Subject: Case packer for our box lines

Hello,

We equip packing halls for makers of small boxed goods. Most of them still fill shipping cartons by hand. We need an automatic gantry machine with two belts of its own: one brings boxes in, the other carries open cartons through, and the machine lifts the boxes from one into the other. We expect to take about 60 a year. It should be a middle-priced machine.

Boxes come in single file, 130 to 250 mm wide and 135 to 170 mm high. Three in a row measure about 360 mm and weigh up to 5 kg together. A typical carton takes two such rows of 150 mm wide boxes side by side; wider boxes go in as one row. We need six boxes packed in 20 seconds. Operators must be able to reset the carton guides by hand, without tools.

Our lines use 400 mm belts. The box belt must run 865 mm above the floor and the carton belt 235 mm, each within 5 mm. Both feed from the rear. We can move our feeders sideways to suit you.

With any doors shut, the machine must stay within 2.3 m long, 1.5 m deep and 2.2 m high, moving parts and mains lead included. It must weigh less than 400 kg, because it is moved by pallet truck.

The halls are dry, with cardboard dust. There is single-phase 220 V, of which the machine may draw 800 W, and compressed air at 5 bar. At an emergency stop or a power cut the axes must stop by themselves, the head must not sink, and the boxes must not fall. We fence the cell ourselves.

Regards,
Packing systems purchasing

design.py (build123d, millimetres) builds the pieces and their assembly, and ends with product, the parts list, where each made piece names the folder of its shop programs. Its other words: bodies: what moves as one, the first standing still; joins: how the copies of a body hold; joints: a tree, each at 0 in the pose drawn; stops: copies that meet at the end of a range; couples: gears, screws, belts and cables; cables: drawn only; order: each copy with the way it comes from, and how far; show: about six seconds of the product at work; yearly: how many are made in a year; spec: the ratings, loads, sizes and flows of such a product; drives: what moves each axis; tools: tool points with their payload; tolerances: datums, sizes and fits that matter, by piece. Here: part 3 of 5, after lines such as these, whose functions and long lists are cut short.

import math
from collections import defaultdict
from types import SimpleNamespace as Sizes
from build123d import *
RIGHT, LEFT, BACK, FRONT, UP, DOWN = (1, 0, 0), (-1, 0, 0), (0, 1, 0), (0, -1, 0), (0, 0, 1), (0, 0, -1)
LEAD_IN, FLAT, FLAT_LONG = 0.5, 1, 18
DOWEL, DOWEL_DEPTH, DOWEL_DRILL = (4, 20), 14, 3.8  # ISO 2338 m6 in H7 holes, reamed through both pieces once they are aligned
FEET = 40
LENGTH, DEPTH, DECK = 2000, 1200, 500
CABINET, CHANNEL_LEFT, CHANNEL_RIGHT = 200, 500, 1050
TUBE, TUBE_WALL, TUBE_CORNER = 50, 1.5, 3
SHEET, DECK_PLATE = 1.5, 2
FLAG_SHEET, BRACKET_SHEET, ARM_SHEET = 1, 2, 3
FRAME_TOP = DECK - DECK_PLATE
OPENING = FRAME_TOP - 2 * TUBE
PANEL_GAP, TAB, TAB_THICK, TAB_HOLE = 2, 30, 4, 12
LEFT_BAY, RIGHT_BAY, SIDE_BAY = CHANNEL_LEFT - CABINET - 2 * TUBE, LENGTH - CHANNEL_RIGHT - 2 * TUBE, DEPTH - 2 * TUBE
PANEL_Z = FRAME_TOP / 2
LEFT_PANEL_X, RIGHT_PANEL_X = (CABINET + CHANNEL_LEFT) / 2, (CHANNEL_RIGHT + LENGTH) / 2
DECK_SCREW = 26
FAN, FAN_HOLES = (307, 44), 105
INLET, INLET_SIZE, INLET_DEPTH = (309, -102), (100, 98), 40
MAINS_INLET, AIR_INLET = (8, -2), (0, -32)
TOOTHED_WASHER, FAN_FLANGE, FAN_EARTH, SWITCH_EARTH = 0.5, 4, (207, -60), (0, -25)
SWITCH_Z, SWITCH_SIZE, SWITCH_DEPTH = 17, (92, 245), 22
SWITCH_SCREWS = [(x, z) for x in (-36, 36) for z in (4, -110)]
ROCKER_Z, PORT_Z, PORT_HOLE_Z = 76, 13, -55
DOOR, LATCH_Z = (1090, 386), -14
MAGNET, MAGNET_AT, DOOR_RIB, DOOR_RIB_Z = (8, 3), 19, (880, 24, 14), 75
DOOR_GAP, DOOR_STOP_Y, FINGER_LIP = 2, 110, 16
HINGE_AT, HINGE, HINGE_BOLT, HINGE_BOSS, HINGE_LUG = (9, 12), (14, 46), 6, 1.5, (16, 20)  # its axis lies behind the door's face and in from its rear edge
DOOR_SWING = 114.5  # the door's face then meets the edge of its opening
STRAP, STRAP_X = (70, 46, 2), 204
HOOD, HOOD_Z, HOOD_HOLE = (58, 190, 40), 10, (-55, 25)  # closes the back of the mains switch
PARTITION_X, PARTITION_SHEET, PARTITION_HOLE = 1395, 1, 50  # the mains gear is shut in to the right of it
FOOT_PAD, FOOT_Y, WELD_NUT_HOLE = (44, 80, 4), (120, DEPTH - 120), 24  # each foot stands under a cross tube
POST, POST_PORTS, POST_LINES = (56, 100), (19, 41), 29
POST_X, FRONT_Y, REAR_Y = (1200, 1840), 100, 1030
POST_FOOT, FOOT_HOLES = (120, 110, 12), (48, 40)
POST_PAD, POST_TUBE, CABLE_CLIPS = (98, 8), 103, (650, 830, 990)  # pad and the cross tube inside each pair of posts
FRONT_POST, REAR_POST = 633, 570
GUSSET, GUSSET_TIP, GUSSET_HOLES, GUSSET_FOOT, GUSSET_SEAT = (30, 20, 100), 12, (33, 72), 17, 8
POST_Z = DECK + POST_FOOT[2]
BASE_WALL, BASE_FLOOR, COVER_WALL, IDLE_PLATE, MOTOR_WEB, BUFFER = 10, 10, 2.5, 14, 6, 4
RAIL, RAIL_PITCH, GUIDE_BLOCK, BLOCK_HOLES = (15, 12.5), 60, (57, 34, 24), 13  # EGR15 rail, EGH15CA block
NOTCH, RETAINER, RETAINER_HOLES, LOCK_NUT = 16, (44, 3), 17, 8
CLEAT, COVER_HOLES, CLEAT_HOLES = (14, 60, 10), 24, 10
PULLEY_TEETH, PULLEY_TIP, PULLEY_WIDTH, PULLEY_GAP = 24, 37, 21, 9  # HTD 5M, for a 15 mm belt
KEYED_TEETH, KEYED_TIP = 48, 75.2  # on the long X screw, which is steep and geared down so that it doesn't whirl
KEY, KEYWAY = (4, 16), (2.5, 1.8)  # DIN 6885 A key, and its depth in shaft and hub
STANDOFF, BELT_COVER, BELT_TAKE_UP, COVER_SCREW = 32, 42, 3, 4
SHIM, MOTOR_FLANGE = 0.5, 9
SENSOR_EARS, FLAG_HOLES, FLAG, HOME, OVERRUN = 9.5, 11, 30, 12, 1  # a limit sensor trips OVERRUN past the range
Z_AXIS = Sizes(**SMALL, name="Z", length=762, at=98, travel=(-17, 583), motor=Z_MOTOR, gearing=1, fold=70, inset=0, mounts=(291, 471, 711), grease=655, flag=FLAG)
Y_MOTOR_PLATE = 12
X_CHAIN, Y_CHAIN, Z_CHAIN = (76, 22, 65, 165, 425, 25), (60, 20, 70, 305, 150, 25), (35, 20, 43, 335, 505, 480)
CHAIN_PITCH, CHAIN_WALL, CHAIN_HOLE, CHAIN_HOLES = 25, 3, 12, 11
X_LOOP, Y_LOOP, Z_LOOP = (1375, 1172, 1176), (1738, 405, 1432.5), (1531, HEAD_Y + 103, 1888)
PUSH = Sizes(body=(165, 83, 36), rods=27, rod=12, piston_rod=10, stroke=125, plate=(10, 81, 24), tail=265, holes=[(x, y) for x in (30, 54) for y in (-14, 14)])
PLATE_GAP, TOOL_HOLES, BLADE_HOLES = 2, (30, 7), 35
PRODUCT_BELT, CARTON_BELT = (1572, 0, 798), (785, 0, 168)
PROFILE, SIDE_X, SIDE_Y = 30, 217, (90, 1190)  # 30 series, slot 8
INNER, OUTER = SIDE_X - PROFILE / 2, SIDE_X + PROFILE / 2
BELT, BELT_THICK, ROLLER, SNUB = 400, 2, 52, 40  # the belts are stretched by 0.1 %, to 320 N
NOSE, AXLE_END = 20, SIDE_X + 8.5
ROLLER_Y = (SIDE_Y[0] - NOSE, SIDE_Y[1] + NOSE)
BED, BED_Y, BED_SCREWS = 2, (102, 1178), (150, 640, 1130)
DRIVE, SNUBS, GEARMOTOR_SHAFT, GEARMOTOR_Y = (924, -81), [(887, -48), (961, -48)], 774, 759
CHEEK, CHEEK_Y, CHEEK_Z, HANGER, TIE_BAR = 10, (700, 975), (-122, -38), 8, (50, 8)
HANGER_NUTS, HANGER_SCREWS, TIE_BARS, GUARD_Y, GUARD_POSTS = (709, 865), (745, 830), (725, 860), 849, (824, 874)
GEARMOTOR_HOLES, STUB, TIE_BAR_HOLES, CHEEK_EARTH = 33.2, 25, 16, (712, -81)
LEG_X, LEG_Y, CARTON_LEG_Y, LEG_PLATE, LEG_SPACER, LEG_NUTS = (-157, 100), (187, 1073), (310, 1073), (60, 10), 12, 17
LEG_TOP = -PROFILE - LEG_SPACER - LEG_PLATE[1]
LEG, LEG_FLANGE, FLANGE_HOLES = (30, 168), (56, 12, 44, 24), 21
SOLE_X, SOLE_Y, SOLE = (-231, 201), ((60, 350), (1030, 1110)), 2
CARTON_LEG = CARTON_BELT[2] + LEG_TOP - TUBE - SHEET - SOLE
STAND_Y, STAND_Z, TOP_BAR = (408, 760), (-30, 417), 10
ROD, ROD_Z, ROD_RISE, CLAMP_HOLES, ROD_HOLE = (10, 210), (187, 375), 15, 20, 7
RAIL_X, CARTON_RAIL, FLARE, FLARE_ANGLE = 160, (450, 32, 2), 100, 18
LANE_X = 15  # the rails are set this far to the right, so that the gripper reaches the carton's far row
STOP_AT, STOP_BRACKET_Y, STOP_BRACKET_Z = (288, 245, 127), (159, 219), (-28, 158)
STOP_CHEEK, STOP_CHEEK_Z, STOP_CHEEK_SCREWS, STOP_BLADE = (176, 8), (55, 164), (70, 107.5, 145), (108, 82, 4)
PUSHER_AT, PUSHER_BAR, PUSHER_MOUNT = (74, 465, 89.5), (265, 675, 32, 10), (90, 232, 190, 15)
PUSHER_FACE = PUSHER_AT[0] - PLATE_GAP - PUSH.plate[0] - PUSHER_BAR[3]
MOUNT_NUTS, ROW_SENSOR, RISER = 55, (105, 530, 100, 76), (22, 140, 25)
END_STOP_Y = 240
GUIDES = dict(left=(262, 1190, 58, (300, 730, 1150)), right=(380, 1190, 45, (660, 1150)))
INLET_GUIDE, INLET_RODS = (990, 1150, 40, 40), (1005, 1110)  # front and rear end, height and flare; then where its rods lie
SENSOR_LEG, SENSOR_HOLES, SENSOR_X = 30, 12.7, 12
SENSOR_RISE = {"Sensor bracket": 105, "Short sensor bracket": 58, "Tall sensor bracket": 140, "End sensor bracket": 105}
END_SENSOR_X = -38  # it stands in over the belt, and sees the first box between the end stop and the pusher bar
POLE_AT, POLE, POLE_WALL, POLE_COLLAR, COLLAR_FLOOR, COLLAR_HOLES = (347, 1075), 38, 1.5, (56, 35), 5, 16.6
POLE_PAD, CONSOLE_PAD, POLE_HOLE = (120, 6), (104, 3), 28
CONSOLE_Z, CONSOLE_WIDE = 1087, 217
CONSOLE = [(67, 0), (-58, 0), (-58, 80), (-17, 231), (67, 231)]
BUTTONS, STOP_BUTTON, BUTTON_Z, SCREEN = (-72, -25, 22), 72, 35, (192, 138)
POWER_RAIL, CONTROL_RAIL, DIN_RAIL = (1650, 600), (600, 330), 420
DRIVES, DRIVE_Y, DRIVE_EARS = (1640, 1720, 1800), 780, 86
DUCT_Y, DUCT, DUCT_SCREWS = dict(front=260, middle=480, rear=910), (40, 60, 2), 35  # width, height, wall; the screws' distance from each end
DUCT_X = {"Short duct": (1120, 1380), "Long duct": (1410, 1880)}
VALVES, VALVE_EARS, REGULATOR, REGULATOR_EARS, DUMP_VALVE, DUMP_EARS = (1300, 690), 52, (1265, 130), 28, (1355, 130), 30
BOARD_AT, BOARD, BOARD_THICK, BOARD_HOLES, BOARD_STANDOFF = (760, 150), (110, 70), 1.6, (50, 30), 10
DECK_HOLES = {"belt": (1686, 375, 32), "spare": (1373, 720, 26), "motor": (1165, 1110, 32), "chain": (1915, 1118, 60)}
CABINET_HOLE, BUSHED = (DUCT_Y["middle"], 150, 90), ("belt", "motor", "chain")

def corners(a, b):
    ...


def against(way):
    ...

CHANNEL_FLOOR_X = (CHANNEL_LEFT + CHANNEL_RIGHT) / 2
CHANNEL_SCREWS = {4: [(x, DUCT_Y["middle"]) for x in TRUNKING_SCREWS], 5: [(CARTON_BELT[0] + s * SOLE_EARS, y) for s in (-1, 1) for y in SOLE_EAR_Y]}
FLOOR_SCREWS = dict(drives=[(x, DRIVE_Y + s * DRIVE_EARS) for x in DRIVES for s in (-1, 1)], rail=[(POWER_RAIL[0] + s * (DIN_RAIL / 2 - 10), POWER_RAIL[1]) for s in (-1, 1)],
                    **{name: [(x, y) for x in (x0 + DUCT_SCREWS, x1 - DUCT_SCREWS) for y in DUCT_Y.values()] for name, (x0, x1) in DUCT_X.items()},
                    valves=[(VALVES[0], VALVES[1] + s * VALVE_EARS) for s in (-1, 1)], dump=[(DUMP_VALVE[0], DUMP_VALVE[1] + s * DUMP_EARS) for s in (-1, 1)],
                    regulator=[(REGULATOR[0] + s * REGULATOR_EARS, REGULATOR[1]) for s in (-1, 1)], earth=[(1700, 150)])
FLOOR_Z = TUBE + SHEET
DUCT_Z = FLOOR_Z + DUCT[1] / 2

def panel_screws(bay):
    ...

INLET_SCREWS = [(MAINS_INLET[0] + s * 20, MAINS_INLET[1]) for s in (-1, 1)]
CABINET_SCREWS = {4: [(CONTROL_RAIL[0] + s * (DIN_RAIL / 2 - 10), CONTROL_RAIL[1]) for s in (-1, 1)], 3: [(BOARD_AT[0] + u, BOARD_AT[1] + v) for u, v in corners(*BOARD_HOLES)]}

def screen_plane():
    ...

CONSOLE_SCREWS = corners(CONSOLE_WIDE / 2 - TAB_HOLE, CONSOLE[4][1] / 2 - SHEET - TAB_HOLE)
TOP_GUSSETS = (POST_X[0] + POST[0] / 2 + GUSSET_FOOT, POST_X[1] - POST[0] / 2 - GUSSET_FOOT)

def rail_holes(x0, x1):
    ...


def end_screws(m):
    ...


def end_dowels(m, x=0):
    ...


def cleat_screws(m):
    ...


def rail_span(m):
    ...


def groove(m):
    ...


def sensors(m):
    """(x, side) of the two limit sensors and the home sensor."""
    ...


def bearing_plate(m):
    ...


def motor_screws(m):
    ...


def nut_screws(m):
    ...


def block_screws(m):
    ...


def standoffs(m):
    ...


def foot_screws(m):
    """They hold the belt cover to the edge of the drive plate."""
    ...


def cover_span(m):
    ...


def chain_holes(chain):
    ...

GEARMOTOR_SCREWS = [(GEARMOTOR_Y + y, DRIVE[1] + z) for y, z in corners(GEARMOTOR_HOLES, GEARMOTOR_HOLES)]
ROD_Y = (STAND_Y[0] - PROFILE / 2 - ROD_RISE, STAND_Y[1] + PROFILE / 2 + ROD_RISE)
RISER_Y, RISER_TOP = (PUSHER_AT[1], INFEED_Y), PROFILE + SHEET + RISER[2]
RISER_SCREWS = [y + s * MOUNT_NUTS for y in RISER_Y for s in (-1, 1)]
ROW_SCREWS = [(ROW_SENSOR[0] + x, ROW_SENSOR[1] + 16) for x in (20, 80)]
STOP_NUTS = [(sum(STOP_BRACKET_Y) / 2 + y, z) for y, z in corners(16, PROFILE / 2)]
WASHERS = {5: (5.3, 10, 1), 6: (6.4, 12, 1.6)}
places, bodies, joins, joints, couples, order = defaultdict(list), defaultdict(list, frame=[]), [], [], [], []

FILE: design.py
def lay(at, x=RIGHT, y=BACK):
    return Location(Plane(at, x_dir=x, z_dir=Vector(x).cross(Vector(y))))


def face(at, z, x=None):
    return Location(Plane(at, x_dir=x, z_dir=z))


def listed(vector):
    return [round(v, 3) for v in vector]


def join(how, firsts, seconds):
    """Joins copies in pairs; a list of one stands for all."""
    count = max(len(firsts), len(seconds))
    joins.extend([a, b, how] for a, b in zip(firsts * (count // len(firsts)), seconds * (count // len(seconds))))


class Bench:
    """A sub-assembly: its own frame, the body that its pieces belong to, and its steps."""

    def __init__(self, frame, body, steps=None):
        self.frame, self.body, self.steps = frame, body, [] if steps is None else steps

    def aside(self, at=Pos(), body=None):
        return Bench(self.frame * at, body or self.body)

    def within(self, at, body=None):
        return Bench(self.frame * at, body or self.body, self.steps)

    def point(self, p):
        return listed((self.frame * Pos(*p)).position)

    def way(self, v):
        return listed((self.frame * Pos(*v)).position - self.frame.position)

    def add(self, name, *spots, body=None):
        first = len(places[name]) + 1
        places[name] += [self.frame * (s if isinstance(s, Location) else Pos(*s)) for s in spots]
        names = [f"{name}-{first + k}" for k in range(len(spots))]
        bodies[body or self.body] += names
        return names

    def step(self, names, way, travel, then=()):
        """then: further moves on the way out."""
        route = {"path": [self.way(v) for v in (Vector(way) * travel, *then)]} if then else {"from": self.way(way), "travel": travel}
        self.steps.append({"put": names, **route})
        return names

    def put(self, name, spots, way, travel=60, body=None, then=()):
        return self.step(self.add(name, *spots, body=body), way, travel, then)

    def wind(self, name, spot):
        # A conveyor belt is threaded and then spliced; a timing belt slides onto its plain pulley while slack, and its motor is then drawn back
        names = self.add(name, spot)
        self.steps.append({"put": names, "in_place": "threaded"})
        return names

    def screws(self, kind, points, way, body=None, then=(), locked_by="thread lock"):
        """kind is such as "Cap M4x12"; the heads bear at points and the shanks point along way."""
        head, size = kind.split()
        lock = f" with {locked_by}" * ((body or self.body) != "frame")  # on all that moves
        return self.put(f"{head} screw {size}{lock}", [face(p, against(way)) for p in points], against(way), int(size.split("x")[1]) + 6, body, then)

    def fit(self, name, group, way, travel, then=()):
        order.append({"group": name, "steps": group.steps})
        self.step(["@" + name], way, travel, then)

    def nuts(self, kind, points, way, body=None, travel=10, then=()):
        """They bear at points and stand along way."""
        return self.put(kind, [face(p, way) for p in points], way, travel, body, then)

    def clinch(self, m, points, way, sheet):
        join("press", self.nuts(f"Clinch nut M{m}", points, way), sheet)

    def dowels(self, points, way, holder):
        """They are pressed in along way until their ends reach points."""
        join("press", self.put("Dowel", [face(p, against(way)) for p in points], against(way), 40), holder)

    def bearing(self, size, at, way, inner_body, outer_body, shaft=(), housing=(), travel=80):
        """Pushed in along way, from at. A ring is pressed where its shaft or housing is named, and a push fit elsewhere."""
        inner, outer = self.add(f"Bearing {size} inner ring", face(at, way), body=inner_body), self.add(f"Bearing {size} outer ring", face(at, way), body=outer_body)
        self.step(inner + outer, against(way), travel)
        for part, holder in ((inner, shaft), (outer, housing)):
            if holder:
                join("press", part, holder)

    def pulley(self, bore, at, way, body, flanged=True):
        names = self.put(f"{'Pulley' if flanged else 'Plain pulley'} {bore} bore", [face(at, way, BACK)], way, 40, body)
        self.screws("Set M4x8", [Vector(at) + Vector(way) * PULLEY_WIDTH / 2 + Vector(0, bore / 2 - FLAT + 8, 0)], FRONT, body)
        return names

    def keyed_pulley(self, bore, at, way, body):
        """The key drives; the set screw keeps the hub against its shoulder."""
        middle, side = Vector(at) + Vector(way) * PULLEY_WIDTH / 2, Vector(BACK).cross(Vector(way))
        self.put("Parallel key", [face(middle + side * (bore / 2 - KEYWAY[0]), side, way)], side, 20, body)
        names = self.put("Keyed pulley", [face(at, way, BACK)], way, 40, body)
        self.screws("Set M4x8", [middle + Vector(0, bore / 2 - FLAT + 8, 0)], FRONT, body, then=[(0, KEYED_TIP / 2, 0)])
        return names

    def joint(self, name, kind, moves, at, axis, **words):
        joints.append({"name": name, "type": kind, "on": self.body, "moves": moves, "at": self.point(at), "axis": self.way(axis), **words})

    def tabs(self, wide, high, inset, holders):
        """Four tabs welded into the corners of an opening that lies in this frame's xy, facing +z."""
        spots = [lay((x, y, -inset), *[(-math.copysign(1, x), 0, 0), (0, -math.copysign(1, y), 0)][::-1 if x * y > 0 else 1]) for x, y in corners(wide / 2, high / 2)]
        names = self.put("Panel tab", spots, UP, 20)
        join("weld", names, holders)
        return names


machine = Bench(Pos(0, 0, FEET), "frame", order)


def build_frame(b):
    h, top = TUBE / 2, FRAME_TOP - TUBE / 2
    faces, legs = (h, DEPTH - h), (CABINET + h, CHANNEL_LEFT - h, CHANNEL_RIGHT + h, LENGTH - h)
    rails = b.put("Long rail", [lay((CABINET, y, h), RIGHT, UP) for y in faces], UP)
    footed, feet = (legs[0], *legs[2:]), [(x, y) for x in (legs[0], *legs[2:]) for y in FOOT_Y]
    bearers = b.put("Foot tube", [lay((x, TUBE, h), BACK, DOWN) for x in footed], UP)
    low = b.put("Cross tube", [lay((x, TUBE, h), BACK, DOWN) for x in (legs[1], RIGHT_PANEL_X)], UP)
    stringers = b.put("Channel stringer", [lay((CHANNEL_LEFT, y, h), RIGHT, DOWN) for y in CARTON_LEG_Y], UP)
    for k, (x, y) in enumerate(feet):
        g = b.aside(Pos(x, y, 0))
        pad = g.put("Foot pad", [(0, 0, -FOOT_PAD[2])], UP)
        join("weld", g.put("Weld nut", [(0, 0, 0)], UP) + [bearers[k // 2]], pad)
        b.fit(f"foot pad {k + 1}", g, DOWN, 30)
    outer = b.put("Corner upright", [lay((x, y, 0), UP, way) for x, way in ((legs[0], RIGHT), (legs[3], LEFT)) for y in faces], UP)
    inner = b.put("Inner upright", [lay((x, y, TUBE), UP, way) for x, way in ((legs[1], LEFT), (legs[2], RIGHT)) for y in faces], UP)
    g = b.aside()
    floor = g.put("Channel floor", [(CHANNEL_FLOOR_X, DEPTH / 2, TUBE)], UP)
    for m, group in CHANNEL_SCREWS.items():
        g.clinch(m, [(x, y, TUBE) for x, y in group], DOWN, floor)
    b.fit("channel floor", g, UP, 500)
    join("weld", floor, [low[0], bearers[1]])
    g = b.aside()
    floor = g.put("Drive floor", [(RIGHT_PANEL_X, DEPTH / 2, TUBE)], UP)
    g.clinch(4, [(x, y, TUBE) for group in FLOOR_SCREWS.values() for x, y in group], DOWN, floor)
    b.fit("drive floor", g, UP, 500)
    join("weld", floor, [low[1], *bearers[1:]])
    partition = b.put("Partition", [lay((PARTITION_X, DEPTH / 2, 0), BACK, UP)], UP, 500)
    left = b.put("Left top rail", [lay((CABINET, y, top), RIGHT, DOWN) for y in faces], UP)
    right = b.put("Right top rail", [lay((CHANNEL_RIGHT, y, top), RIGHT, DOWN) for y in faces], UP)
    high = b.put("Cross tube", [lay((x, TUBE, top), BACK, DOWN) for x in (*legs, POST_X[0] + POST_TUBE, POST_X[1] - POST_TUBE)], UP)
    join("weld", floor + right, partition)
    for k, side in enumerate((low[0], bearers[1])):
        join("weld", bearers + low + outer[k::2] + inner[k::2], [rails[k]])
        join("weld", [outer[k], inner[k], *high[:2]], [left[k]])
        join("weld", [outer[2 + k], inner[2 + k], *high[2:]], [right[k]])
        join("weld", stringers, [side])
    join("weld", b.put("Pole pad", [(LEFT_PANEL_X, POLE_AT[1], FRAME_TOP - POLE_PAD[1])], UP), high[:2])
    for name, x, inward, tubes in (("Left post pad", POST_X[0], RIGHT, (high[2], high[4])), ("Right post pad", POST_X[1], LEFT, (high[3], high[5]))):
        for pad in b.put(name, [face((x, y, FRAME_TOP - POST_PAD[1]), UP, inward) for y in (FRONT_Y, REAR_Y)], UP):
            join("weld", [pad], tubes)
    join("weld", b.put("Left deck", [(LEFT_PANEL_X, DEPTH / 2, FRAME_TOP)], UP), left + high[:2])
    plate_name = b.put("Right deck", [(RIGHT_PANEL_X, DEPTH / 2, FRAME_TOP)], UP)
    join("weld", plate_name, right + high[2:] + partition)
    tabs = {}
    for name, bay, inset, holders in (("switch", LEFT_BAY, SHEET, (outer[0], inner[0])), ("fan", RIGHT_BAY, SHEET, (inner[2], outer[2])), ("end", SIDE_BAY, SHEET, (outer[2], outer[3])),
                                      ("vent", RIGHT_BAY, SHEET, (outer[3], inner[3])), ("rear", LEFT_BAY, SHEET, (inner[1], outer[1])), ("cabinet", SIDE_BAY, 0, (outer[1], outer[0]))):
        tabs[name] = b.within(OPENINGS[name]).tabs(bay, OPENING, inset, [holders[0]] * 2 + [holders[1]] * 2)
    g = b.aside(OPENINGS["switch"])
    front = g.put("Switch panel", [(0, 0, -SHEET)], UP)
    recess = g.put("Switch recess", [(0, SWITCH_Z, -SHEET - SWITCH_DEPTH)], DOWN)
    join("weld", recess, front)
    g.clinch(3, [(x, SWITCH_Z + y, -SHEET - SWITCH_DEPTH) for x, y in SWITCH_SCREWS], DOWN, recess)
    hood = g.put("Switch hood", [(0, SWITCH_Z + HOOD_Z, -SHEET - SWITCH_DEPTH - HOOD[2])], DOWN)
    join("weld", hood, recess)
    b.fit("switch panel", g, FRONT, 90)
    join("weld", tabs["switch"], front)
    g = b.aside()
    g.put("Levelling foot", [(x, y, 0) for x, y in feet], DOWN)
    b.put("Nut M12", [(x, y, -FOOT_PAD[2] - 10.8) for x, y in feet], DOWN, 20)
    b.steps += g.steps
    for x, y, d in map(DECK_HOLES.get, BUSHED):
        join("snap", b.put(f"Cable bush {d}", [(x, y, DECK)], UP, 20), plate_name)
    join("snap", b.put(f"Cable bush {PARTITION_HOLE}", [face((PARTITION_X, y, DUCT_Z), LEFT) for y in DUCT_Y.values()], LEFT, 20), partition)
    join("snap", b.put(f"Cable bush {HOOD_HOLE[1]}", [face(HOOD_BUSH, BACK)], BACK, 20), hood)


HOOD_BUSH = (LEFT_PANEL_X, SHEET + SWITCH_DEPTH + HOOD[2], PANEL_Z + SWITCH_Z + HOOD_Z + HOOD_HOLE[0])
OPENINGS = dict(switch=lay((LEFT_PANEL_X, 0, PANEL_Z), RIGHT, UP), fan=lay((RIGHT_PANEL_X, 0, PANEL_Z), RIGHT, UP), end=lay((LENGTH, DEPTH / 2, PANEL_Z), BACK, UP),
                vent=lay((RIGHT_PANEL_X, DEPTH, PANEL_Z), LEFT, UP), rear=lay((LEFT_PANEL_X, DEPTH, PANEL_Z), LEFT, UP), cabinet=lay((CABINET, DEPTH / 2, PANEL_Z), FRONT, UP))
HINGE_AXIS, DOOR_EDGES = (HINGE_AT[0], (DEPTH + DOOR[0]) / 2 - HINGE_AT[1]), ((DECK - DOOR[1]) / 2, (DECK + DOOR[1]) / 2)
# Units on the two rails: place along the rail, and width, height, depth.
POWER_UNITS = {"Breaker": (-175, 36, 82, 72), "Mains filter": (-125, 50, 90, 62), "Contactor": (-70, 45, 78, 88), "Power supply": (-12, 55, 124, 112),
               "Belt controller": ((55, 115), 52, 100, 84), "Earth block": (170, 42, 56, 48)}
CONTROL_UNITS = {"PLC": (-90, 218, 90, 84), "Safety relay": (35, 23, 100, 114), "Terminal strip": (125, 120, 56, 48)}


def fill_rail(b, units):
    rail = b.put("DIN rail", [(0, 0, 0)], UP, 20)
    b.screws("Button M4x6", [(s * (DIN_RAIL / 2 - 10), 0, 1) for s in (-1, 1)], DOWN)
    for name, (at, *_) in units.items():
        join("snap", b.put(name, [(x, 0, 0) for x in (at if isinstance(at, tuple) else (at,))], UP, 20), rail)


def add_earth_stud(b, at, way):
    b.nuts("Toothed washer M4", [at], way, travel=20)
    b.nuts("Earth stud", [Vector(at) + Vector(way) * TOOTHED_WASHER], way, travel=20)


def build_electrics(b):
    ducts = [(name, [(sum(span) / 2, y) for y in DUCT_Y.values()], name, DUCT[2]) for name, span in DUCT_X.items()]
    for name, spots, key, ear in (("Servo drive", [(x, DRIVE_Y) for x in DRIVES], "drives", 3), *ducts, ("Valve bank", [VALVES], "valves", 3),
                                  ("Filter regulator", [REGULATOR], "regulator", 3), ("Dump valve", [DUMP_VALVE], "dump", 3)):
        b.put(name, [(x, y, FLOOR_Z) for x, y in spots], UP, 100)
        b.screws("Cap M4x8", [(x, y, FLOOR_Z + ear) for x, y in FLOOR_SCREWS[key]], DOWN)
    trunking = b.put("Trunking", [(0, DUCT_Y["middle"], FLOOR_Z)], UP, 100)
    b.screws("Cap M4x8", [(x, y, FLOOR_Z + DUCT[2]) for x, y in CHANNEL_SCREWS[4]], DOWN)
    join("snap", b.put("Trunking lid", [(0, DUCT_Y["middle"], FLOOR_Z + DUCT[1])], UP), trunking)
    fill_rail(b.within(Pos(*POWER_RAIL, FLOOR_Z)), POWER_UNITS)
    add_earth_stud(b, (*FLOOR_SCREWS["earth"][0], FLOOR_Z), UP)
    g = b.aside()
    shell = g.put("Cabinet shell", [lay((0, DEPTH / 2, DECK / 2), BACK, UP)], LEFT)
    catches = [lay((SHEET, DOOR_STOP_Y, DECK / 2 + s * (DOOR[1] / 2 + 4)), (0, 0, -s), (0, s, 0)) for s in (-1, 1)]
    stops = g.put("Door stop", catches, RIGHT, 220)
    hinges = []
    for z, way in ((DOOR_EDGES[0] - HINGE_BOSS, DOWN), (DOOR_EDGES[1] + HINGE_BOSS + 1, UP)):
        spot = face((*HINGE_AXIS, z), way, RIGHT)
        hinges += g.step(g.add("Door hinge", spot) + g.add("Door hinge bolt", spot), RIGHT, 220)[:1]
    straps = g.put("Cabinet strap", [(STRAP_X, y, DECK) for y in (TUBE / 2, DEPTH - TUBE / 2)], UP)
    join("weld", stops + hinges + straps, shell)
    back = g.put("Cabinet back", [lay((CABINET - SHEET, DEPTH / 2, DECK / 2), BACK, UP)], RIGHT)
    join("weld", back, shell)
    for m, group in CABINET_SCREWS.items():
        g.clinch(m, [(CABINET, y, z) for y, z in group], RIGHT, back)
    join("snap", g.put(f"Cable bush {CABINET_HOLE[2]}", [face((CABINET, *CABINET_HOLE[:2]), RIGHT)], RIGHT, 20), back)
    join("glue", g.put("Door magnet", [at * Pos(MAGNET_AT, 0, 0) for at in catches], LEFT, 20), stops)
    fill_rail(g.within(face((CABINET - SHEET, *CONTROL_RAIL), LEFT, BACK)), CONTROL_UNITS)
    board = g.within(face((CABINET - SHEET, *BOARD_AT), LEFT, FRONT))
    board.put("Board standoff", [(x, y, 0) for x, y in corners(*BOARD_HOLES)], UP, 20)
    board.put("Relay board", [(0, 0, BOARD_STANDOFF)], UP, 30)
    board.screws("Button M3x6", [(x, y, BOARD_STANDOFF + BOARD_THICK) for x, y in corners(*BOARD_HOLES)], DOWN)
    b.fit("cabinet", g, LEFT, 60)
    b.screws("Tapping 4.8x13", [(CABINET + DECK_SCREW, y, DECK + STRAP[2]) for y in (TUBE / 2, DEPTH - TUBE / 2)], DOWN)
    b.within(OPENINGS["cabinet"]).screws("Button M4x8", [(x, y, SHEET) for x, y in panel_screws(SIDE_BAY)], DOWN)
    g = b.aside(OPENINGS["switch"] * Pos(0, SWITCH_Z, -SWITCH_DEPTH))
    insert = g.put("Switch plate", [(0, 0, 0)], UP)
    join("weld", g.put("Earth weld stud", [face((*SWITCH_EARTH, 0), DOWN)], DOWN, 20), insert)
    join("snap", g.put("Rocker switch", [(0, ROCKER_Z, SHEET)], UP), insert)
    join("snap", g.put("Blanking plug", [(0, PORT_HOLE_Z, SHEET)], UP, 20), insert)
    g.put("Service port", [(0, PORT_Z, 0)], DOWN)
    g.screws("Button M3x6", [(0, PORT_Z + s * 12.5, SHEET) for s in (-1, 1)], DOWN)
    b.fit("switch plate", g, FRONT, 70)
    b.within(OPENINGS["switch"] * Pos(0, SWITCH_Z, -SWITCH_DEPTH)).screws("Button M3x6", [(x, y, SHEET) for x, y in SWITCH_SCREWS], DOWN)


def close_panels(b):
    g = b.aside(OPENINGS["fan"])
    front = g.put("Fan panel", [(0, 0, -SHEET)], UP)
    well = g.put("Inlet recess", [(*INLET, -SHEET - INLET_DEPTH)], DOWN)
    join("weld", well + g.put("Earth weld stud", [face((*FAN_EARTH, -SHEET), DOWN)], DOWN, 20), front)
    g.put("Fan", [face((*FAN, -SHEET), DOWN, RIGHT)], DOWN)
    g.put("Fan guard", [(*FAN, 0)], UP)
    fan_holes = [(FAN[0] + x, FAN[1] + y) for x, y in corners(FAN_HOLES / 2, FAN_HOLES / 2)]
    g.screws("Button M4x14", [(x, y, 1.6) for x, y in fan_holes], DOWN)
    for x, y in fan_holes:
        g.nuts("Nylon nut M4", [(x, y, -SHEET - FAN_FLANGE)], DOWN, then=[(math.copysign(30, x - FAN[0]), 0, 0)])
    recess = g.within(Pos(*INLET, -INLET_DEPTH))
    recess.clinch(3, [(x, y, -SHEET) for x, y in INLET_SCREWS], DOWN, well)
    inlet = recess.put("Mains inlet", [(*MAINS_INLET, 0)], UP, 70)
    recess.screws("Button M3x8", [(x, y, 3) for x, y in INLET_SCREWS], DOWN)
    recess.put("Air inlet", [(*AIR_INLET, 0)], UP, 70)
    recess.put("Air inlet nut", [(*AIR_INLET, -SHEET - 5)], DOWN, 30)
    b.fit("fan panel", g, FRONT, 90)
    for name, key, bay in ((None, "fan", RIGHT_BAY), ("End panel", "end", SIDE_BAY), ("Vent panel", "vent", RIGHT_BAY), ("Rear panel", "rear", LEFT_BAY)):
        opening = b.within(OPENINGS[key])
        if name:
            opening.put(name, [(0, 0, -SHEET)], UP)
        opening.screws("Button M4x8", [(x, y, 0) for x, y in panel_screws(bay)], DOWN)
    join("press", b.within(OPENINGS["fan"] * Pos(*INLET, -INLET_DEPTH)).put("Mains plug", [(*MAINS_INLET, 0)], UP, 70), inlet)  # held by its contacts, and pulled out by hand


def hang_door(b):
    """The two spring bolts are held back while it goes in, and then shoot into its lugs."""
    g = b.aside(body="door")
    leaf = g.within(lay((0, DEPTH / 2, DECK / 2), FRONT, UP))
    door = leaf.put("Door", [(0, 0, -SHEET)], UP)
    join("weld", leaf.put("Door rib", [(0, LATCH_Z + s * DOOR_RIB_Z, -SHEET - DOOR_RIB[2]) for s in (-1, 1)], DOWN), door)
    join("weld", g.put("Hinge lug", [(*HINGE_AXIS, z) for z in (DOOR_EDGES[0], DOOR_EDGES[1] - TAB_THICK)], RIGHT, 30), door)
    join("snap", leaf.put("Door pull", [(0, LATCH_Z, 0)], UP), door)
    b.fit("door", g, LEFT, 60)
    b.steps[-1]["aside"] = {"Door hinge bolt-1": [0, 0, -8], "Door hinge bolt-2": [0, 0, 8]}
    b.joint("door", "hinge", "door", (*HINGE_AXIS, DECK / 2), DOWN, range=[0, DOOR_SWING], holds_by="hand")


def build_console(b):
    ring_holes, r = corners(COLLAR_HOLES, COLLAR_HOLES), POLE / 2
    foot = b.within(Pos(*POLE_AT, DECK))
    foot.put("Pole collar", [(0, 0, 0)], UP)
    foot.screws("Cap M4x16", [(x, y, -DECK_PLATE - POLE_PAD[1]) for x, y in ring_holes], UP, then=[(0, 0, -100), (0, 200, 0)])
    foot.put("Pole", [(0, 0, COLLAR_FLOOR)], UP)
    foot.screws("Cap M6x16", [(r + 16, 0, POLE_COLLAR[1] / 2)], LEFT)
    g, high = b.aside(Pos(*POLE_AT, CONSOLE_Z)), CONSOLE[4][1]
    shell = g.put("Console face", [(0, 0, 0)], UP)
    pad = g.put("Console pad", [(0, 0, SHEET)], FRONT, 240)
    sides = g.put("Console side", [lay((0, -CONSOLE_WIDE / 2, 0), RIGHT, UP)], FRONT) + g.put("Console side", [lay((0, CONSOLE_WIDE / 2 + SHEET, 0), RIGHT, UP)], BACK)
    join("weld", sides, shell)
    join("weld", sides, pad)
    back = g.within(lay((CONSOLE[0][0], 0, high / 2), BACK, UP))
    back.tabs(CONSOLE_WIDE, high - 2 * SHEET, 0, [sides[0]] * 2 + [sides[1]] * 2)
    g.put("Pole collar", [face((0, 0, 0), DOWN, LEFT)], DOWN)
    g.screws("Button M4x12", [(x, y, SHEET + CONSOLE_PAD[1]) for x, y in ring_holes], DOWN)
    g.put("Push button", [face((CONSOLE[1][0], y, BUTTON_Z), LEFT) for y in BUTTONS], LEFT)
    g.put("Emergency stop button", [face((CONSOLE[1][0], STOP_BUTTON, BUTTON_Z), LEFT)], LEFT)
    g.put("Button nut", [face((CONSOLE[1][0] + SHEET, y, BUTTON_Z), RIGHT, BACK) for y in (*BUTTONS, STOP_BUTTON)], RIGHT, 50, then=[(0, 0, 60), (90, 0, 0)])
    slope = g.within(Location(screen_plane()))
    join("snap", slope.step(slope.add("Touch screen", (0, 0, 0)) + slope.add("Screen glass", (0, 5, 5.4)), UP, 60)[:1], shell)
    back.put("Console back", [(0, 0, 0)], UP)
    back.screws("Button M4x8", [(x, y, SHEET) for x, y in CONSOLE_SCREWS], DOWN)
    b.fit("console", g, UP, 60)
    b.screws("Cap M6x16", [(POLE_AT[0] - r - 16, POLE_AT[1], CONSOLE_Z - POLE_COLLAR[1] / 2)], RIGHT)


def slot_nuts(b, spots, along, travel):
    """spots: (point on the profile's face, the way that face looks)."""
    b.put("Slot nut", [face(p, out, Vector(along).cross(Vector(out))) for p, out in spots], along, travel)


def add_roller(b, name, piece, axle, y, z):
    """An idle roller on its dead axle, built aside."""
    g = b.aside(Pos(0, y, z))
    tube, shaft = g.put(piece, [face((0, 0, 0), RIGHT)], UP, body=name), g.add(axle, face((0, 0, 0), RIGHT, DOWN))
    g.step(shaft, RIGHT, 460)
    for s in (-1, 1):
        g.bearing(6001, (s * BELT / 2, 0, 0), (-s, 0, 0), b.body, name, shaft, tube, 45)
    b.joint(name, "hinge", name, (0, y, z), RIGHT)
    return g, tube


def build_belt_drive(b, name):
    g, drive, motor, inner = b.aside(), f"{name} drive roller", f"{name} motor", OUTER - CHEEK
    tube = g.put("Drive roller", [face((0, *DRIVE), RIGHT)], UP, body=drive)
    stubs = [g.put(piece, [face((s * BELT / 2, *DRIVE), (s, 0, 0), BACK)], (s, 0, 0), body=drive) for piece, s in (("Short stub", -1), ("Long stub", 1))]
    join("press", stubs[0] + stubs[1], tube)
    cheeks = [g.add("Left cheek", (-inner, 0, 0)), g.add("Right cheek", (inner, 0, 0))]
    for s, shaft, housing in zip((-1, 1), stubs, cheeks):
        g.bearing(6001, (s * (inner + 8), *DRIVE), (-s, 0, 0), drive, b.body, shaft, housing, 40)
    g.step(cheeks[0], LEFT, 40)
    snubs = []
    for k, (y, z) in enumerate(SNUBS):
        snub, roller_name = add_roller(b, f"{name} snub {k + 1}", "Snub roller", "Snub axle", y, z)
        g.fit(f"{name} snub {k + 1}", snub, RIGHT, 480)
        snubs += roller_name
    g.step(cheeks[1], RIGHT, 60)
    g.step(g.add("Belt gearmotor", face((inner, GEARMOTOR_Y, DRIVE[1]), RIGHT, BACK)) + g.add("Belt gearmotor shaft", face((inner, GEARMOTOR_SHAFT, DRIVE[1]), RIGHT, UP), body=motor), LEFT, 40)
    g.screws("Cap M5x16", [(OUTER - 5, y, z) for y, z in GEARMOTOR_SCREWS], LEFT)
    driver = g.within(Pos(OUTER + 2, GEARMOTOR_SHAFT, DRIVE[1]) * Rot(90, 0, 0)).pulley(10, (0, 0, 0), RIGHT, motor)
    driven = g.pulley(12, (OUTER + 2, *DRIVE), RIGHT, drive, flanged=False)
    timing = g.wind("Belt drive timing belt", face((OUTER + 2, GEARMOTOR_SHAFT, DRIVE[1]), RIGHT, BACK))
    add_earth_stud(g, (OUTER, *CHEEK_EARTH), RIGHT)
    g.put("Guard standoff", [face((OUTER, y, DRIVE[1]), RIGHT) for y in GUARD_POSTS], RIGHT, 30)
    g.put("Drive guard", [face((OUTER + 25 + SHEET, GUARD_Y, DRIVE[1]), LEFT, BACK)], RIGHT, 40)
    g.screws("Button M4x8", [(OUTER + 25 + SHEET, y, DRIVE[1]) for y in GUARD_POSTS], LEFT)
    g.step(g.add("Left hanger", (-SIDE_X, 0, -PROFILE)) + g.add("Right hanger", (SIDE_X, 0, -PROFILE)), UP, 30)
    g.screws("Cap M4x12", [(s * (OUTER - CHEEK / 2), y, -PROFILE - 4.5) for s in (-1, 1) for y in HANGER_SCREWS], DOWN)
    b.fit(f"{name} drive", g, DOWN, 60)
    b.screws("Button M5x16", [(s * SIDE_X, y, -PROFILE - HANGER) for s in (-1, 1) for y in HANGER_NUTS], UP)
    b.put("Tie bar", [(0, y, CHEEK_Z[0] - TIE_BAR[1]) for y in TIE_BARS], DOWN)
    b.screws("Button M4x16", [(x, y + v, CHEEK_Z[0] - TIE_BAR[1]) for x, v in corners(OUTER - CHEEK / 2, TIE_BAR_HOLES) for y in TIE_BARS], UP)
    b.joint(name, "hinge", drive, (0, *DRIVE), RIGHT)
    b.joint(motor, "hinge", motor, (inner, GEARMOTOR_SHAFT, DRIVE[1]), RIGHT)
    couples.append({"follows": motor, "drive": name, "between": driver + driven, "belt": timing[0]})
    return tube, snubs


def build_conveyor(b, name, leg_y, top_nuts, side_nuts):
    """top_nuts: (side, y); side_nuts: (side, y) for a pair in the outer slots."""
    h, legs = PROFILE / 2, [(x, y) for x in LEG_X for y in leg_y]
    b.put("Side member", [face((s * SIDE_X, SIDE_Y[0], 0), BACK, RIGHT) for s in (-1, 1)], UP)
    feet = [(x, y + v) for y in leg_y for x, v in corners(SIDE_X, LEG_NUTS)]
    slot_nuts(b, [((x, y, -PROFILE), DOWN) for x, y in feet + [(s * SIDE_X, y) for s in (-1, 1) for y in HANGER_NUTS]] + [((s * INNER, y, h), (-s, 0, 0)) for s in (-1, 1) for y in BED_SCREWS]
              + [((s * SIDE_X, y, PROFILE), UP) for s, y in top_nuts] + [((s * OUTER, y, z), (s, 0, 0)) for s, y in side_nuts for z in (-h, h)], FRONT, 1120)
    b.put("Leg spacer", [(s * SIDE_X, y, -PROFILE - LEG_SPACER) for s in (-1, 1) for y in leg_y], DOWN)
    b.put("Leg plate", [(0, y, LEG_TOP) for y in leg_y], DOWN)
    b.screws("Cap M5x30", [(x, y, LEG_TOP) for x, y in feet], UP)
    if name == "product belt":
        b.put("Leg flange", [face((x, y, LEG_TOP), DOWN, RIGHT) for x, y in legs], DOWN)
        b.screws("Cap M5x20", [(x + s * FLANGE_HOLES, y + s * FLANGE_HOLES, LEG_TOP - LEG_FLANGE[1]) for x, y in legs for s in (-1, 1)], UP)
        b.put("Belt leg", [(x, y, LEG_TOP - LEG[1]) for x, y in legs], DOWN)
        b.put("Leg foot", [(x, y, DECK - PRODUCT_BELT[2]) for x, y in legs], DOWN)
    else:
        b.put("Carton leg", [(x, y, LEG_TOP - CARTON_LEG) for x, y in legs], DOWN)
    b.screws("Button M8x25", [(x, y, LEG_TOP + LEG_PLATE[1]) for x, y in legs], DOWN)
    b.put("Belt bed", [(0, 0, 0)], UP)
    for s in (-1, 1):
        b.screws("Button M5x8", [(s * (INNER - BED), y, h) for y in BED_SCREWS], (s, 0, 0))
    tube, snubs = build_belt_drive(b, name)
    idlers = []
    for end, y, k in (("front", ROLLER_Y[0], 1), ("rear", ROLLER_Y[1], -1)):
        g, roller_name = add_roller(b, f"{name} {end} roller", "End roller", "Roller axle", y, 0)
        for s in (-1, 1):
            g.put("Nose block", [lay((s * SIDE_X, k * NOSE, 0), (-s, 0, 0), (0, k, 0))], (s, 0, 0))
        g.screws("Cap M5x40", [(s * SIDE_X, -k * (PROFILE - 1.5), 0) for s in (-1, 1)], (0, k, 0))
        b.fit(f"{name} {end} end", g, (0, -k, 0), 80)
        b.screws("Cap M6x50", [(x, y - k * (PROFILE - 15), z) for x, z in corners(SIDE_X, h)], (0, k, 0))
        idlers.append((f"{name} {end} roller", roller_name[0]))
    belt = b.wind("Conveyor belt", (0, 0, 0))[0]
    couples.extend({"follows": joint, "drive": name, "between": [copy, tube[0]], "belt": belt} for joint, copy in idlers)
    couples.extend({"follows": f"{name} snub {k + 1}", "drive": name, "between": [copy, tube[0]], "belt": belt, "crossed": True} for k, copy in enumerate(snubs))


def add_guide(b, name, side, key):
    b.put(name, [(side * SIDE_X, 0, PROFILE)], UP)
    b.screws("Button M5x8", [(side * SIDE_X, y, PROFILE + SHEET) for y in GUIDES[key][3]], DOWN)


def add_sensor(b, name, y, x=SENSOR_X):
    g, rise = b.aside(Pos(OUTER, y, 0)), SENSOR_RISE[name]
    g.put(name, [(0, 0, 0)], RIGHT)
    g.put("Photo sensor", [(x, 13, rise)], BACK)
    g.screws("Cap M3x16", [(x, 13, rise + s * SENSOR_HOLES) for s in (-1, 1)], FRONT)
    g.nuts("Nut M3", [(x, 0, rise + s * SENSOR_HOLES) for s in (-1, 1)], FRONT)
    b.fit(f"sensor {len(places['Photo sensor'])}", g, RIGHT, 40)
    b.screws("Button M5x10", [(OUTER + 2, y + 18, s * PROFILE / 2) for s in (-1, 1)], LEFT)


PRODUCT_SENSOR, CARTON_SENSORS = END_STOP_Y + BRACKET_SHEET, {"Sensor bracket": 106, "Short sensor bracket": 300, "Tall sensor bracket": 1035}

def build_product_belt(m):
    b = m.aside(Pos(*PRODUCT_BELT))
    build_conveyor(b, "product belt", LEG_Y, [(-1, y) for y in (END_STOP_Y - 17, *GUIDES["left"][3])] + [(1, y) for y in (END_STOP_Y - 17, *GUIDES["right"][3], *RISER_SCREWS)], [(1, PRODUCT_SENSOR + 18)])
    add_guide(b, "Left guide", -1, "left")
    add_guide(b, "Right guide", 1, "right")
    b.put("End stop", [(0, END_STOP_Y, PROFILE)], UP)
    b.screws("Button M5x10", [(s * SIDE_X, END_STOP_Y - 17, PROFILE + 3) for s in (-1, 1)], DOWN)
    add_sensor(b, "End sensor bracket", PRODUCT_SENSOR, END_SENSOR_X)
    b.put("Riser", [(SIDE_X, y, PROFILE + SHEET) for y in RISER_Y], UP)
    b.put("Infeed guide", [(0, 0, RISER_TOP)], UP)
    b.screws("Cap M5x35", [(SIDE_X, y, RISER_TOP + BRACKET_SHEET) for y in RISER_SCREWS[2:]], DOWN)
    g, z, t = b.aside(), RISER_TOP, PUSHER_MOUNT[3]
    g.put("Pusher mount", [(0, PUSHER_AT[1], z)], UP)
    g.step(g.add("Belt cylinder", PUSHER_AT) + g.add("Belt cylinder rods", PUSHER_AT, body="pusher"), UP, 60)
    g.screws("Cap M5x16", [(PUSHER_AT[0] + x, PUSHER_AT[1] + y, z + 7) for x, y in PUSH.holes], UP)
    g.put("Pusher bar", [(PUSHER_FACE, 0, PUSHER_AT[2])], LEFT, body="pusher")
    g.screws("Cap M4x12", [(PUSHER_FACE + 4.5, PUSHER_AT[1] + y, PUSHER_AT[2] + v) for y, v in corners(*TOOL_HOLES)], RIGHT, "pusher")
    g.put("Row sensor bracket", [(*ROW_SENSOR[:2], z + t)], UP)
    g.screws("Button M4x10", [(x, y, z + t + 2) for x, y in ROW_SCREWS], DOWN)
    eye = (ROW_SENSOR[0] + ROW_SENSOR[2] - 8, ROW_SENSOR[1], z + t + ROW_SENSOR[3] - 18)
    g.put("Photo sensor", [eye], UP)
    g.screws("Cap M3x16", [(eye[0], eye[1] - 11, eye[2] + s * SENSOR_HOLES) for s in (-1, 1)], BACK)
    g.nuts("Nut M3", [(eye[0], eye[1] + BRACKET_SHEET, eye[2] + s * SENSOR_HOLES) for s in (-1, 1)], BACK)
    b.fit("pusher", g, UP, 80)
    b.screws("Cap M5x40", [(SIDE_X, y, z + t - 8) for y in RISER_SCREWS[:2]], DOWN)
    b.joint("pusher", "slide", "pusher", PUSHER_AT, LEFT, range=[0, PUSH.stroke])
    m.fit("product conveyor", b, UP, 700)
    m.screws("Cap M8x16", [(PRODUCT_BELT[0] + x, y, FRAME_TOP) for x in LEG_X for y in LEG_Y], UP, then=[(0, 0, -100), (0, -1150, 0)])


def build_carton_belt(m):
    b, h = m.aside(Pos(*CARTON_BELT)), PROFILE / 2
    build_conveyor(b, "carton belt", CARTON_LEG_Y, [(1, y + k * CLAMP_HOLES) for y in INLET_RODS for k in (-1, 1)],
                   [(s, y) for s in (-1, 1) for y in STAND_Y] + [(1, y + 18) for y in CARTON_SENSORS.values()] + [(1, y) for y in {y for y, _ in STOP_NUTS}])
    b.put("Rod clamp", [face((SIDE_X, y, PROFILE), UP, RIGHT) for y in INLET_RODS], UP)
    b.screws("Button M5x14", [(SIDE_X, y + k * CLAMP_HOLES, PROFILE + 6) for y in INLET_RODS for k in (-1, 1)], DOWN)
    for s in (-1, 1):
        x, out = s * (OUTER + h), (s, 0, 0)
        b.put("Stand upright", [face((x, y, STAND_Z[0]), UP, out) for y in STAND_Y], out)
        b.put("Washer M5", [face((x + s * (h - 9), y, z), out) for y in STAND_Y for z in (-h, h)], out, 20)
        b.screws("Cap M5x30", [(x + s * (h - 8), y, z) for y in STAND_Y for z in (-h, h)], against(out))
        ends = [(STAND_Y[0] - h, FRONT), (STAND_Y[1] + h, BACK)]
        slot_nuts(b, [((x, y, z + k * CLAMP_HOLES), way) for y, way in ends for z in ROD_Z for k in (-1, 1)], UP, 280)
        for y, way in ends:
            b.put("Rod clamp", [face((x, y, z), way, RIGHT) for z in ROD_Z], way)
            b.screws("Button M5x14", [(x, y + 6 * way[1], z + k * CLAMP_HOLES) for z in ROD_Z for k in (-1, 1)], against(way))
        b.put("Stand bar", [(x, sum(STAND_Y) / 2, STAND_Z[1])], UP)
        b.screws("Cap M6x16", [(x, y, STAND_Z[1] + TOP_BAR - 6) for y in STAND_Y], DOWN)
    for name in ("Front sole plate", "Rear sole plate"):
        b.put(name, [(0, 0, FLOOR_Z - CARTON_BELT[2])], DOWN)
    b.screws("Button M8x20", [(x, y, FLOOR_Z - CARTON_BELT[2]) for x in LEG_X for y in CARTON_LEG_Y], UP)
    for name, y in CARTON_SENSORS.items():
        add_sensor(b, name, y)
    m.fit("carton conveyor", b, UP, 20, [(-10, 0, 0), (0, 0, 500)])
    m.screws("Cap M5x8", [(x, y, FLOOR_Z + SOLE) for x, y in CHANNEL_SCREWS[5]], DOWN)
    b, t = m.within(Pos(*CARTON_BELT)), CARTON_RAIL[2]
    g, cylinder = b.aside(), face(STOP_AT, BACK, RIGHT)
    g.put("Stop bracket", [(OUTER, 0, 0)], UP)
    g.put("Stop cheek", [(OUTER, STOP_BRACKET_Y[1], 0)], BACK)
    g.screws("Cap M4x12", [(OUTER + 5, STOP_BRACKET_Y[1] + STOP_CHEEK[1] - 4.5, z) for z in STOP_CHEEK_SCREWS], FRONT)
    g.step(g.add("Belt cylinder", cylinder) + g.add("Belt cylinder rods", cylinder * Pos(-PUSH.stroke, 0, 0), body="carton stop"), BACK, 60)
    g.screws("Cap M5x16", [(STOP_AT[0] + x, STOP_BRACKET_Y[1], STOP_AT[2] + z) for x, z in PUSH.holes], BACK)
    x, y = STOP_AT[0] - PUSH.stroke - PLATE_GAP, STOP_AT[1] - PUSH.plate[2] / 2
    g.put("Stop blade", [lay((x - STOP_BLADE[0] / 2, y, STOP_AT[2]), RIGHT, UP)], FRONT, body="carton stop")
    g.screws("Button M3x12", [(x - 5, y - STOP_BLADE[2], STOP_AT[2] + s * BLADE_HOLES) for s in (-1, 1)], BACK, "carton stop")
    b.fit("carton stop", g, RIGHT, 10, [(0, 0, 70), (-335, 0, 0), (0, 0, 400)])
    b.screws("Cap M5x18", [(OUTER + 10, y, z) for y, z in STOP_NUTS], LEFT, then=[(150, 0, 0), (0, -300, 0)])
    b.joint("carton stop", "slide", "carton stop", STOP_AT, RIGHT, range=[0, PUSH.stroke])
    for s in (-1, 1):
        for z in ROD_Z:
            g, top = b.aside(), z + ROD[0] / 2 - 1.5 + t
            g.put("Carton rail", [face((LANE_X + s * RAIL_X, sum(STAND_Y) / 2, top), UP, (s, 0, 0))], UP)
            g.put("Guide rod", [face((LANE_X + s * (RAIL_X + 2 * t), y, z), UP, (s, 0, 0)) for y in ROD_Y], DOWN)
            g.screws("Button M4x10", [(LANE_X + s * (RAIL_X + 2 * t + ROD_HOLE), y, top) for y in ROD_Y], DOWN)
            b.fit(f"carton rail {len(places['Carton rail'])}", g, (-s, 0, 0), 170)
        for y, way in zip(ROD_Y, (FRONT, BACK)):
            b.put("Star knob", [face((s * (OUTER + h), y + way[1] * ROD[0] / 2, z), way) for z in ROD_Z], way, 15)
    g, x, z = b.aside(), LANE_X + RAIL_X, PROFILE + ROD_RISE
    flat = z + ROD[0] / 2 - 1.5
    g.put("Inlet guide", [(x, 0, flat)], UP)
    g.put("Guide rod", [face((x + 2 * t, y, z), UP, RIGHT) for y in INLET_RODS], DOWN)
    g.screws("Button M4x10", [(x + 2 * t + ROD_HOLE, y, flat + t) for y in INLET_RODS], DOWN)
    b.fit("inlet guide", g, LEFT, 200)
    b.put("Star knob", [face((SIDE_X, y, z + ROD[0] / 2), UP) for y in INLET_RODS], UP, 15)


def add_gusset(b, spot, screw):
    g = b.within(spot)
    g.put("Gusset", [(0, 0, 0)], RIGHT)
    g.screws("Cap M6x16", [(GUSSET_SEAT, 0, z) for z in GUSSET_HOLES], LEFT)
    if screw:
        g.screws(screw[0], [(GUSSET_FOOT, 0, -screw[1])], UP)


PORTALS = ((FRONT_Y, "Front post", FRONT_POST), (REAR_Y, "Rear post", REAR_POST))


def build_posts(m):
    a, t = POST[0] / 2, POST_FOOT[2]
    for y, name, _ in PORTALS:
        for x in POST_X:
            b = m.aside(Pos(x, y, POST_Z))
            upright = b.put(name, [(0, 0, 0)], UP)
            if (x, y) == (POST_X[0], REAR_Y):
                join("glue", b.put("Cable clip", [face((-a, 0, z - POST_Z), LEFT, BACK) for z in CABLE_CLIPS], LEFT, 20), upright)
            b.put("Post foot", [(0, 0, -t)], DOWN)
            b.screws("Cap M8x20", [(u, v, 8 - t) for u, v in corners(*POST_PORTS)], UP)
            for s in (-1, 1):
                add_gusset(b, lay((s * a, 0, 0), (s, 0, 0), (0, s, 0)), ("Cap M6x20", t - 6.5))
            m.fit(f"{name.lower()} {len(places[name])}", b, UP, 500)
            m.screws("Cap M8x16", [(x + u, y + v, POST_Z - 8) for u, v in corners(*FOOT_HOLES)], DOWN)


def build_beams(m):
    for y, name, high in PORTALS:
        for x, inward in zip(POST_X, (1, -1)):
            add_gusset(m, lay((x + inward * POST[0] / 2, y, POST_Z + high), (inward, 0, 0), (0, -inward, 0)), None)
        m.put(name.replace("post", "beam"), [(0, y, POST_Z + high)], UP)
        m.screws("Cap M8x25", [(x + u, y + v, POST_Z + high + 6.5) for x in POST_X for u, v in corners(*POST_PORTS)], DOWN)
        m.screws("Cap M6x20", [(x, y, POST_Z + high + 7) for x in TOP_GUSSETS], DOWN)


def build_module(b, m, moving):
    """A ball screw axis, built on its own bench."""
    n, t, w, turning, flats = m.name, bearing_plate(m), m.wide / 2, f"{m.name} screw", BACK if m.fold else UP
    base = b.put(f"{n} base", [(0, 0, 0)], UP)
    b.put(f"{n} rail", [(0, s * m.rail, BASE_FLOOR) for s in (-1, 1)], UP)
    b.screws("Cap M4x16", [(x, s * m.rail, BASE_FLOOR + RAIL[1] - 5.3) for x in rail_holes(*rail_span(m)) for s in (-1, 1)], DOWN)
    b.put("Guide block", [(m.at + x, y, BASE_FLOOR) for x, y in corners(m.blocks, m.rail)], RIGHT, m.length, moving)
    g, flange = b.aside(body=moving), m.at - m.carriage / 2 + NOTCH
    table = g.put(f"{m.size} carriage", [(m.at, 0, 0)], UP)
    screw, nut = g.add(f"{n} ball screw", face((0, 0, m.axis), RIGHT, flats), body=turning), g.add(f"{m.size} ball nut", (flange, 0, m.axis))
    g.step(screw + nut, LEFT, m.length)
    g.screws(f"Cap M{m.nut_screw}x20", [(flange - 10, y, m.axis + z) for y, z in nut_screws(m)], RIGHT)
    b.fit(f"{n} carriage", g, UP, 80)
    b.screws("Cap M4x20", [(m.at + x, y, BASE_FLOOR + GUIDE_BLOCK[2] + 14.5) for x, y in block_screws(m)], DOWN, moving)
    block_name = b.put(f"{n} drive plate" if m.fold else "Y bearing block", [(m.inset, 0, 0)], LEFT, 120)
    if m.inset:
        b.screws("Cap M5x50", [(m.inset - t / 2, s * (m.rail - 6), m.high - 20) for s in (-1, 1)], DOWN)
    for k in (1, 0):
        b.bearing(7000 + m.bearing[0] // 5 - 1, (m.inset - t + SHIM + k * m.bearing[2], 0, m.axis), RIGHT, turning, b.body)
    b.put(f"Bearing shim {m.bearing[1]}", [face((m.inset - t, 0, m.axis), RIGHT)], LEFT, 80)  # chosen so that the retainer nips the outer rings
    b.put("Bearing retainer", [face((m.inset - t, 0, m.axis), LEFT, BACK)], LEFT, 80)
    b.screws("Cap M4x12", [(m.inset - t - RETAINER[1], y, m.axis + z) for y, z in corners(RETAINER_HOLES, RETAINER_HOLES)], RIGHT)
    b.put(f"Lock nut M{m.journal}", [face((m.inset - t + SHIM, 0, m.axis), LEFT)], LEFT, 80, turning)
    cap = b.add(f"{m.size} end cap", (m.length, 0, 0))
    b.bearing(6000, (m.length + 8, 0, m.axis), LEFT, turning, b.body, screw, travel=20)  # its outer ring floats
    b.step(cap, RIGHT, 30)
    b.screws("Cap M4x20", [(m.length + IDLE_PLATE - 4.5, y, z) for y, z in end_screws(m)], LEFT)
    b.dowels(end_dowels(m, m.length + IDLE_PLATE - DOWEL[1]), LEFT, base)  # each end plate is centred on the screw, with the carriage run up to it, and then pinned
    rotor, z = f"{n} rotor" if m.fold else turning, m.axis - m.fold
    seat_x, head_x, kind = (MOTOR_WEB - t, -15, "Cap M4x25") if m.fold else (-Y_MOTOR_PLATE, 5 - Y_MOTOR_PLATE, "Cap M4x16")
    way, sockets = (LEFT, BACK if m is Z_AXIS else FRONT) if m.fold else (RIGHT, FRONT)
    motor = b.add(f"{n} servo motor", face((seat_x, 0, z), way, sockets)) + b.add(f"{n} servo shaft", face((seat_x, 0, z), way, flats), body=rotor)
    if m.fold:
        b.screws(kind, [(head_x, y, v) for y, v in end_screws(m)], RIGHT)
        b.dowels(end_dowels(m, DOWEL[1] - Y_MOTOR_PLATE), RIGHT, base)
        b.step(motor, RIGHT, 60)
        size = m.motor.screw
        b.screws(f"Cap M{size}x25", [(seat_x + MOTOR_FLANGE, y, v) for y, v in motor_screws(m)], LEFT)
        b.nuts(f"Washer M{size}", [(-t, y, v) for y, v in motor_screws(m)], LEFT, travel=20)
        b.nuts(f"Nylon nut M{size}", [(-t - WASHERS[size][2], y, v) for y, v in motor_screws(m)], LEFT, travel=20)
    else:
        b.put("Coupling", [face((0, 0, z), RIGHT, UP)], LEFT, 60, turning)
        g = b.aside()
        g.put("Y motor plate", [(0, 0, 0)], UP)
        g.step(motor, LEFT, 40)
        g.screws("Cap M4x16", [(seat_x - MOTOR_FLANGE, y, v) for y, v in motor_screws(m)], RIGHT)
        b.fit("Y motor", g, LEFT, 40)
        b.screws(kind, [(head_x, y, v) for y, v in end_screws(m)], RIGHT)
        b.dowels(end_dowels(m, DOWEL[1] - Y_MOTOR_PLATE), RIGHT, base)
        b.screws("Set M4x8", [(x, 0, z + d / 2 - FLAT + 8) for x, d in ((5.5, m.motor.shaft), (28.5, m.seat))], DOWN, turning)
    for x, way, holder in ((m.inset, LEFT, block_name), (m.length, RIGHT, cap)):
        join("glue", b.put("Buffer", [face((x, s * 30, 46), way) for s in (-1, 1)], UP), holder)
    cleat_z = m.high - COVER_WALL - CLEAT[2]
    b.put("Cover cleat", [(x, 0, cleat_z) for x in (CLEAT[0] / 2, m.length - CLEAT[0] / 2)], UP)
    b.screws(kind, [(head_x, y, v) for y, v in cleat_screws(m)], RIGHT)
    b.screws("Cap M4x20", [(m.length + IDLE_PLATE - 4.5, y, v) for y, v in cleat_screws(m)], LEFT)
    b.put(f"{n} cover", [(0, 0, 0)], UP)
    b.screws("Button M4x10", [(x, s * COVER_HOLES, m.high) for x in (CLEAT[0] / 2, m.length - CLEAT[0] / 2) for s in (-1, 1)], DOWN)
    if m.fold:
        hub = (-t - PULLEY_GAP, 0, m.axis)
        driver = b.pulley(m.motor.shaft, (-t - PULLEY_GAP, 0, z), LEFT, rotor)
        driven = b.keyed_pulley(m.seat, hub, LEFT, turning) if m.gearing > 1 else b.pulley(m.seat, hub, LEFT, turning, flanged=False)
        belt = b.wind(f"{n} timing belt", face(hub, LEFT, DOWN))
        b.joint(rotor, "hinge", rotor, (0, 0, z), RIGHT)
        couples.append({"follows": rotor, "drive": turning, "between": driver + driven, "belt": belt[0]})
        lid = -t - STANDOFF - SHEET
        b.put("Cover standoff", [face((-t, y, v), LEFT) for y, v in standoffs(m)], LEFT, 30)
        b.put(f"{n} belt cover", [lay((lid, 0, sum(cover_span(m)) / 2), BACK, UP)], LEFT)
        b.screws("Button M4x8", [(lid, y, v) for y, v in standoffs(m)], RIGHT)
        b.screws("Button M3x8", [(x, y, v - SHEET) for x, y, v in foot_screws(m)], UP)
    for side in sorted({side for _, side in sensors(m)}):
        out, spots = (0, side, 0), [x for x, s in sensors(m) if s == side]
        b.put("Fork sensor", [lay((x, side * w, groove(m)), (side, 0, 0), out) for x in spots], out)
        b.screws("Cap M3x10", [(x + s * SENSOR_EARS, side * (w + 3), groove(m)) for x in spots for s in (-1, 1)], against(out), locked_by="nylon patch")  # liquid lock would crack ABS
        b.put("Sensor flag" if m.flag == FLAG else "Long sensor flag", [lay((m.at, side * w, m.wall + 16), (side, 0, 0), out)], UP, body=moving)
        b.screws("Button M3x6", [(m.at + s * FLAG_HOLES, side * (w + 1), m.wall + 16) for s in (-1, 1)], against(out), moving)
    over_carton = {"after": {"X": PLACE_X}} if m is Z_AXIS else {}  # over the product belt only the top of the stroke is used
    b.joint(n, "slide", moving, (m.at, 0, m.axis), RIGHT, range=list(m.travel), **over_carton)
    b.joint(turning, "hinge", turning, (0, 0, m.axis), RIGHT)
    couples.insert(0, {"follows": turning, "drive": n, "ratio": -360 / m.lead, "between": screw + nut, "unit": True})
    return base, table


def add_chain(b, axis, fixed_screw, moving_screw):
    """Each screw is its kind and the thickness under its head."""
    chain, spot, moving, bend_moves = CHAINS[axis]
    _, high, bend, fixed_run, moving_run, end = chain
    g = b.within(spot)
    for (kind, t), run, y, body, bent in ((fixed_screw, fixed_run, -bend, b.body, not bend_moves), (moving_screw, moving_run, bend, moving, bend_moves)):
        g.put(f"{axis} chain {'bend' if bent else 'end'}", [(0 if bent else run - end, 0, 0)], BACK, 10, body)
        g.put("Nut M4", [face((run - CHAIN_HOLE, y - high / 2 + CHAIN_WALL, z), BACK, RIGHT) for z in chain_holes(chain)], RIGHT, 2 * CHAIN_HOLE, body)
        g.screws(kind, [(run - CHAIN_HOLE, y - high / 2 - t, z) for z in chain_holes(chain)], BACK, body, then=[(0, -20, 0), (0, 0, -150)] if axis == "X" and bent else ())


CHAINS = {"X": (X_CHAIN, lay(X_LOOP, RIGHT, UP), "bridge", True), "Y": (Y_CHAIN, lay(Y_LOOP, BACK, UP), "column", True), "Z": (Z_CHAIN, lay(Z_LOOP, DOWN, LEFT), "slide", False)}
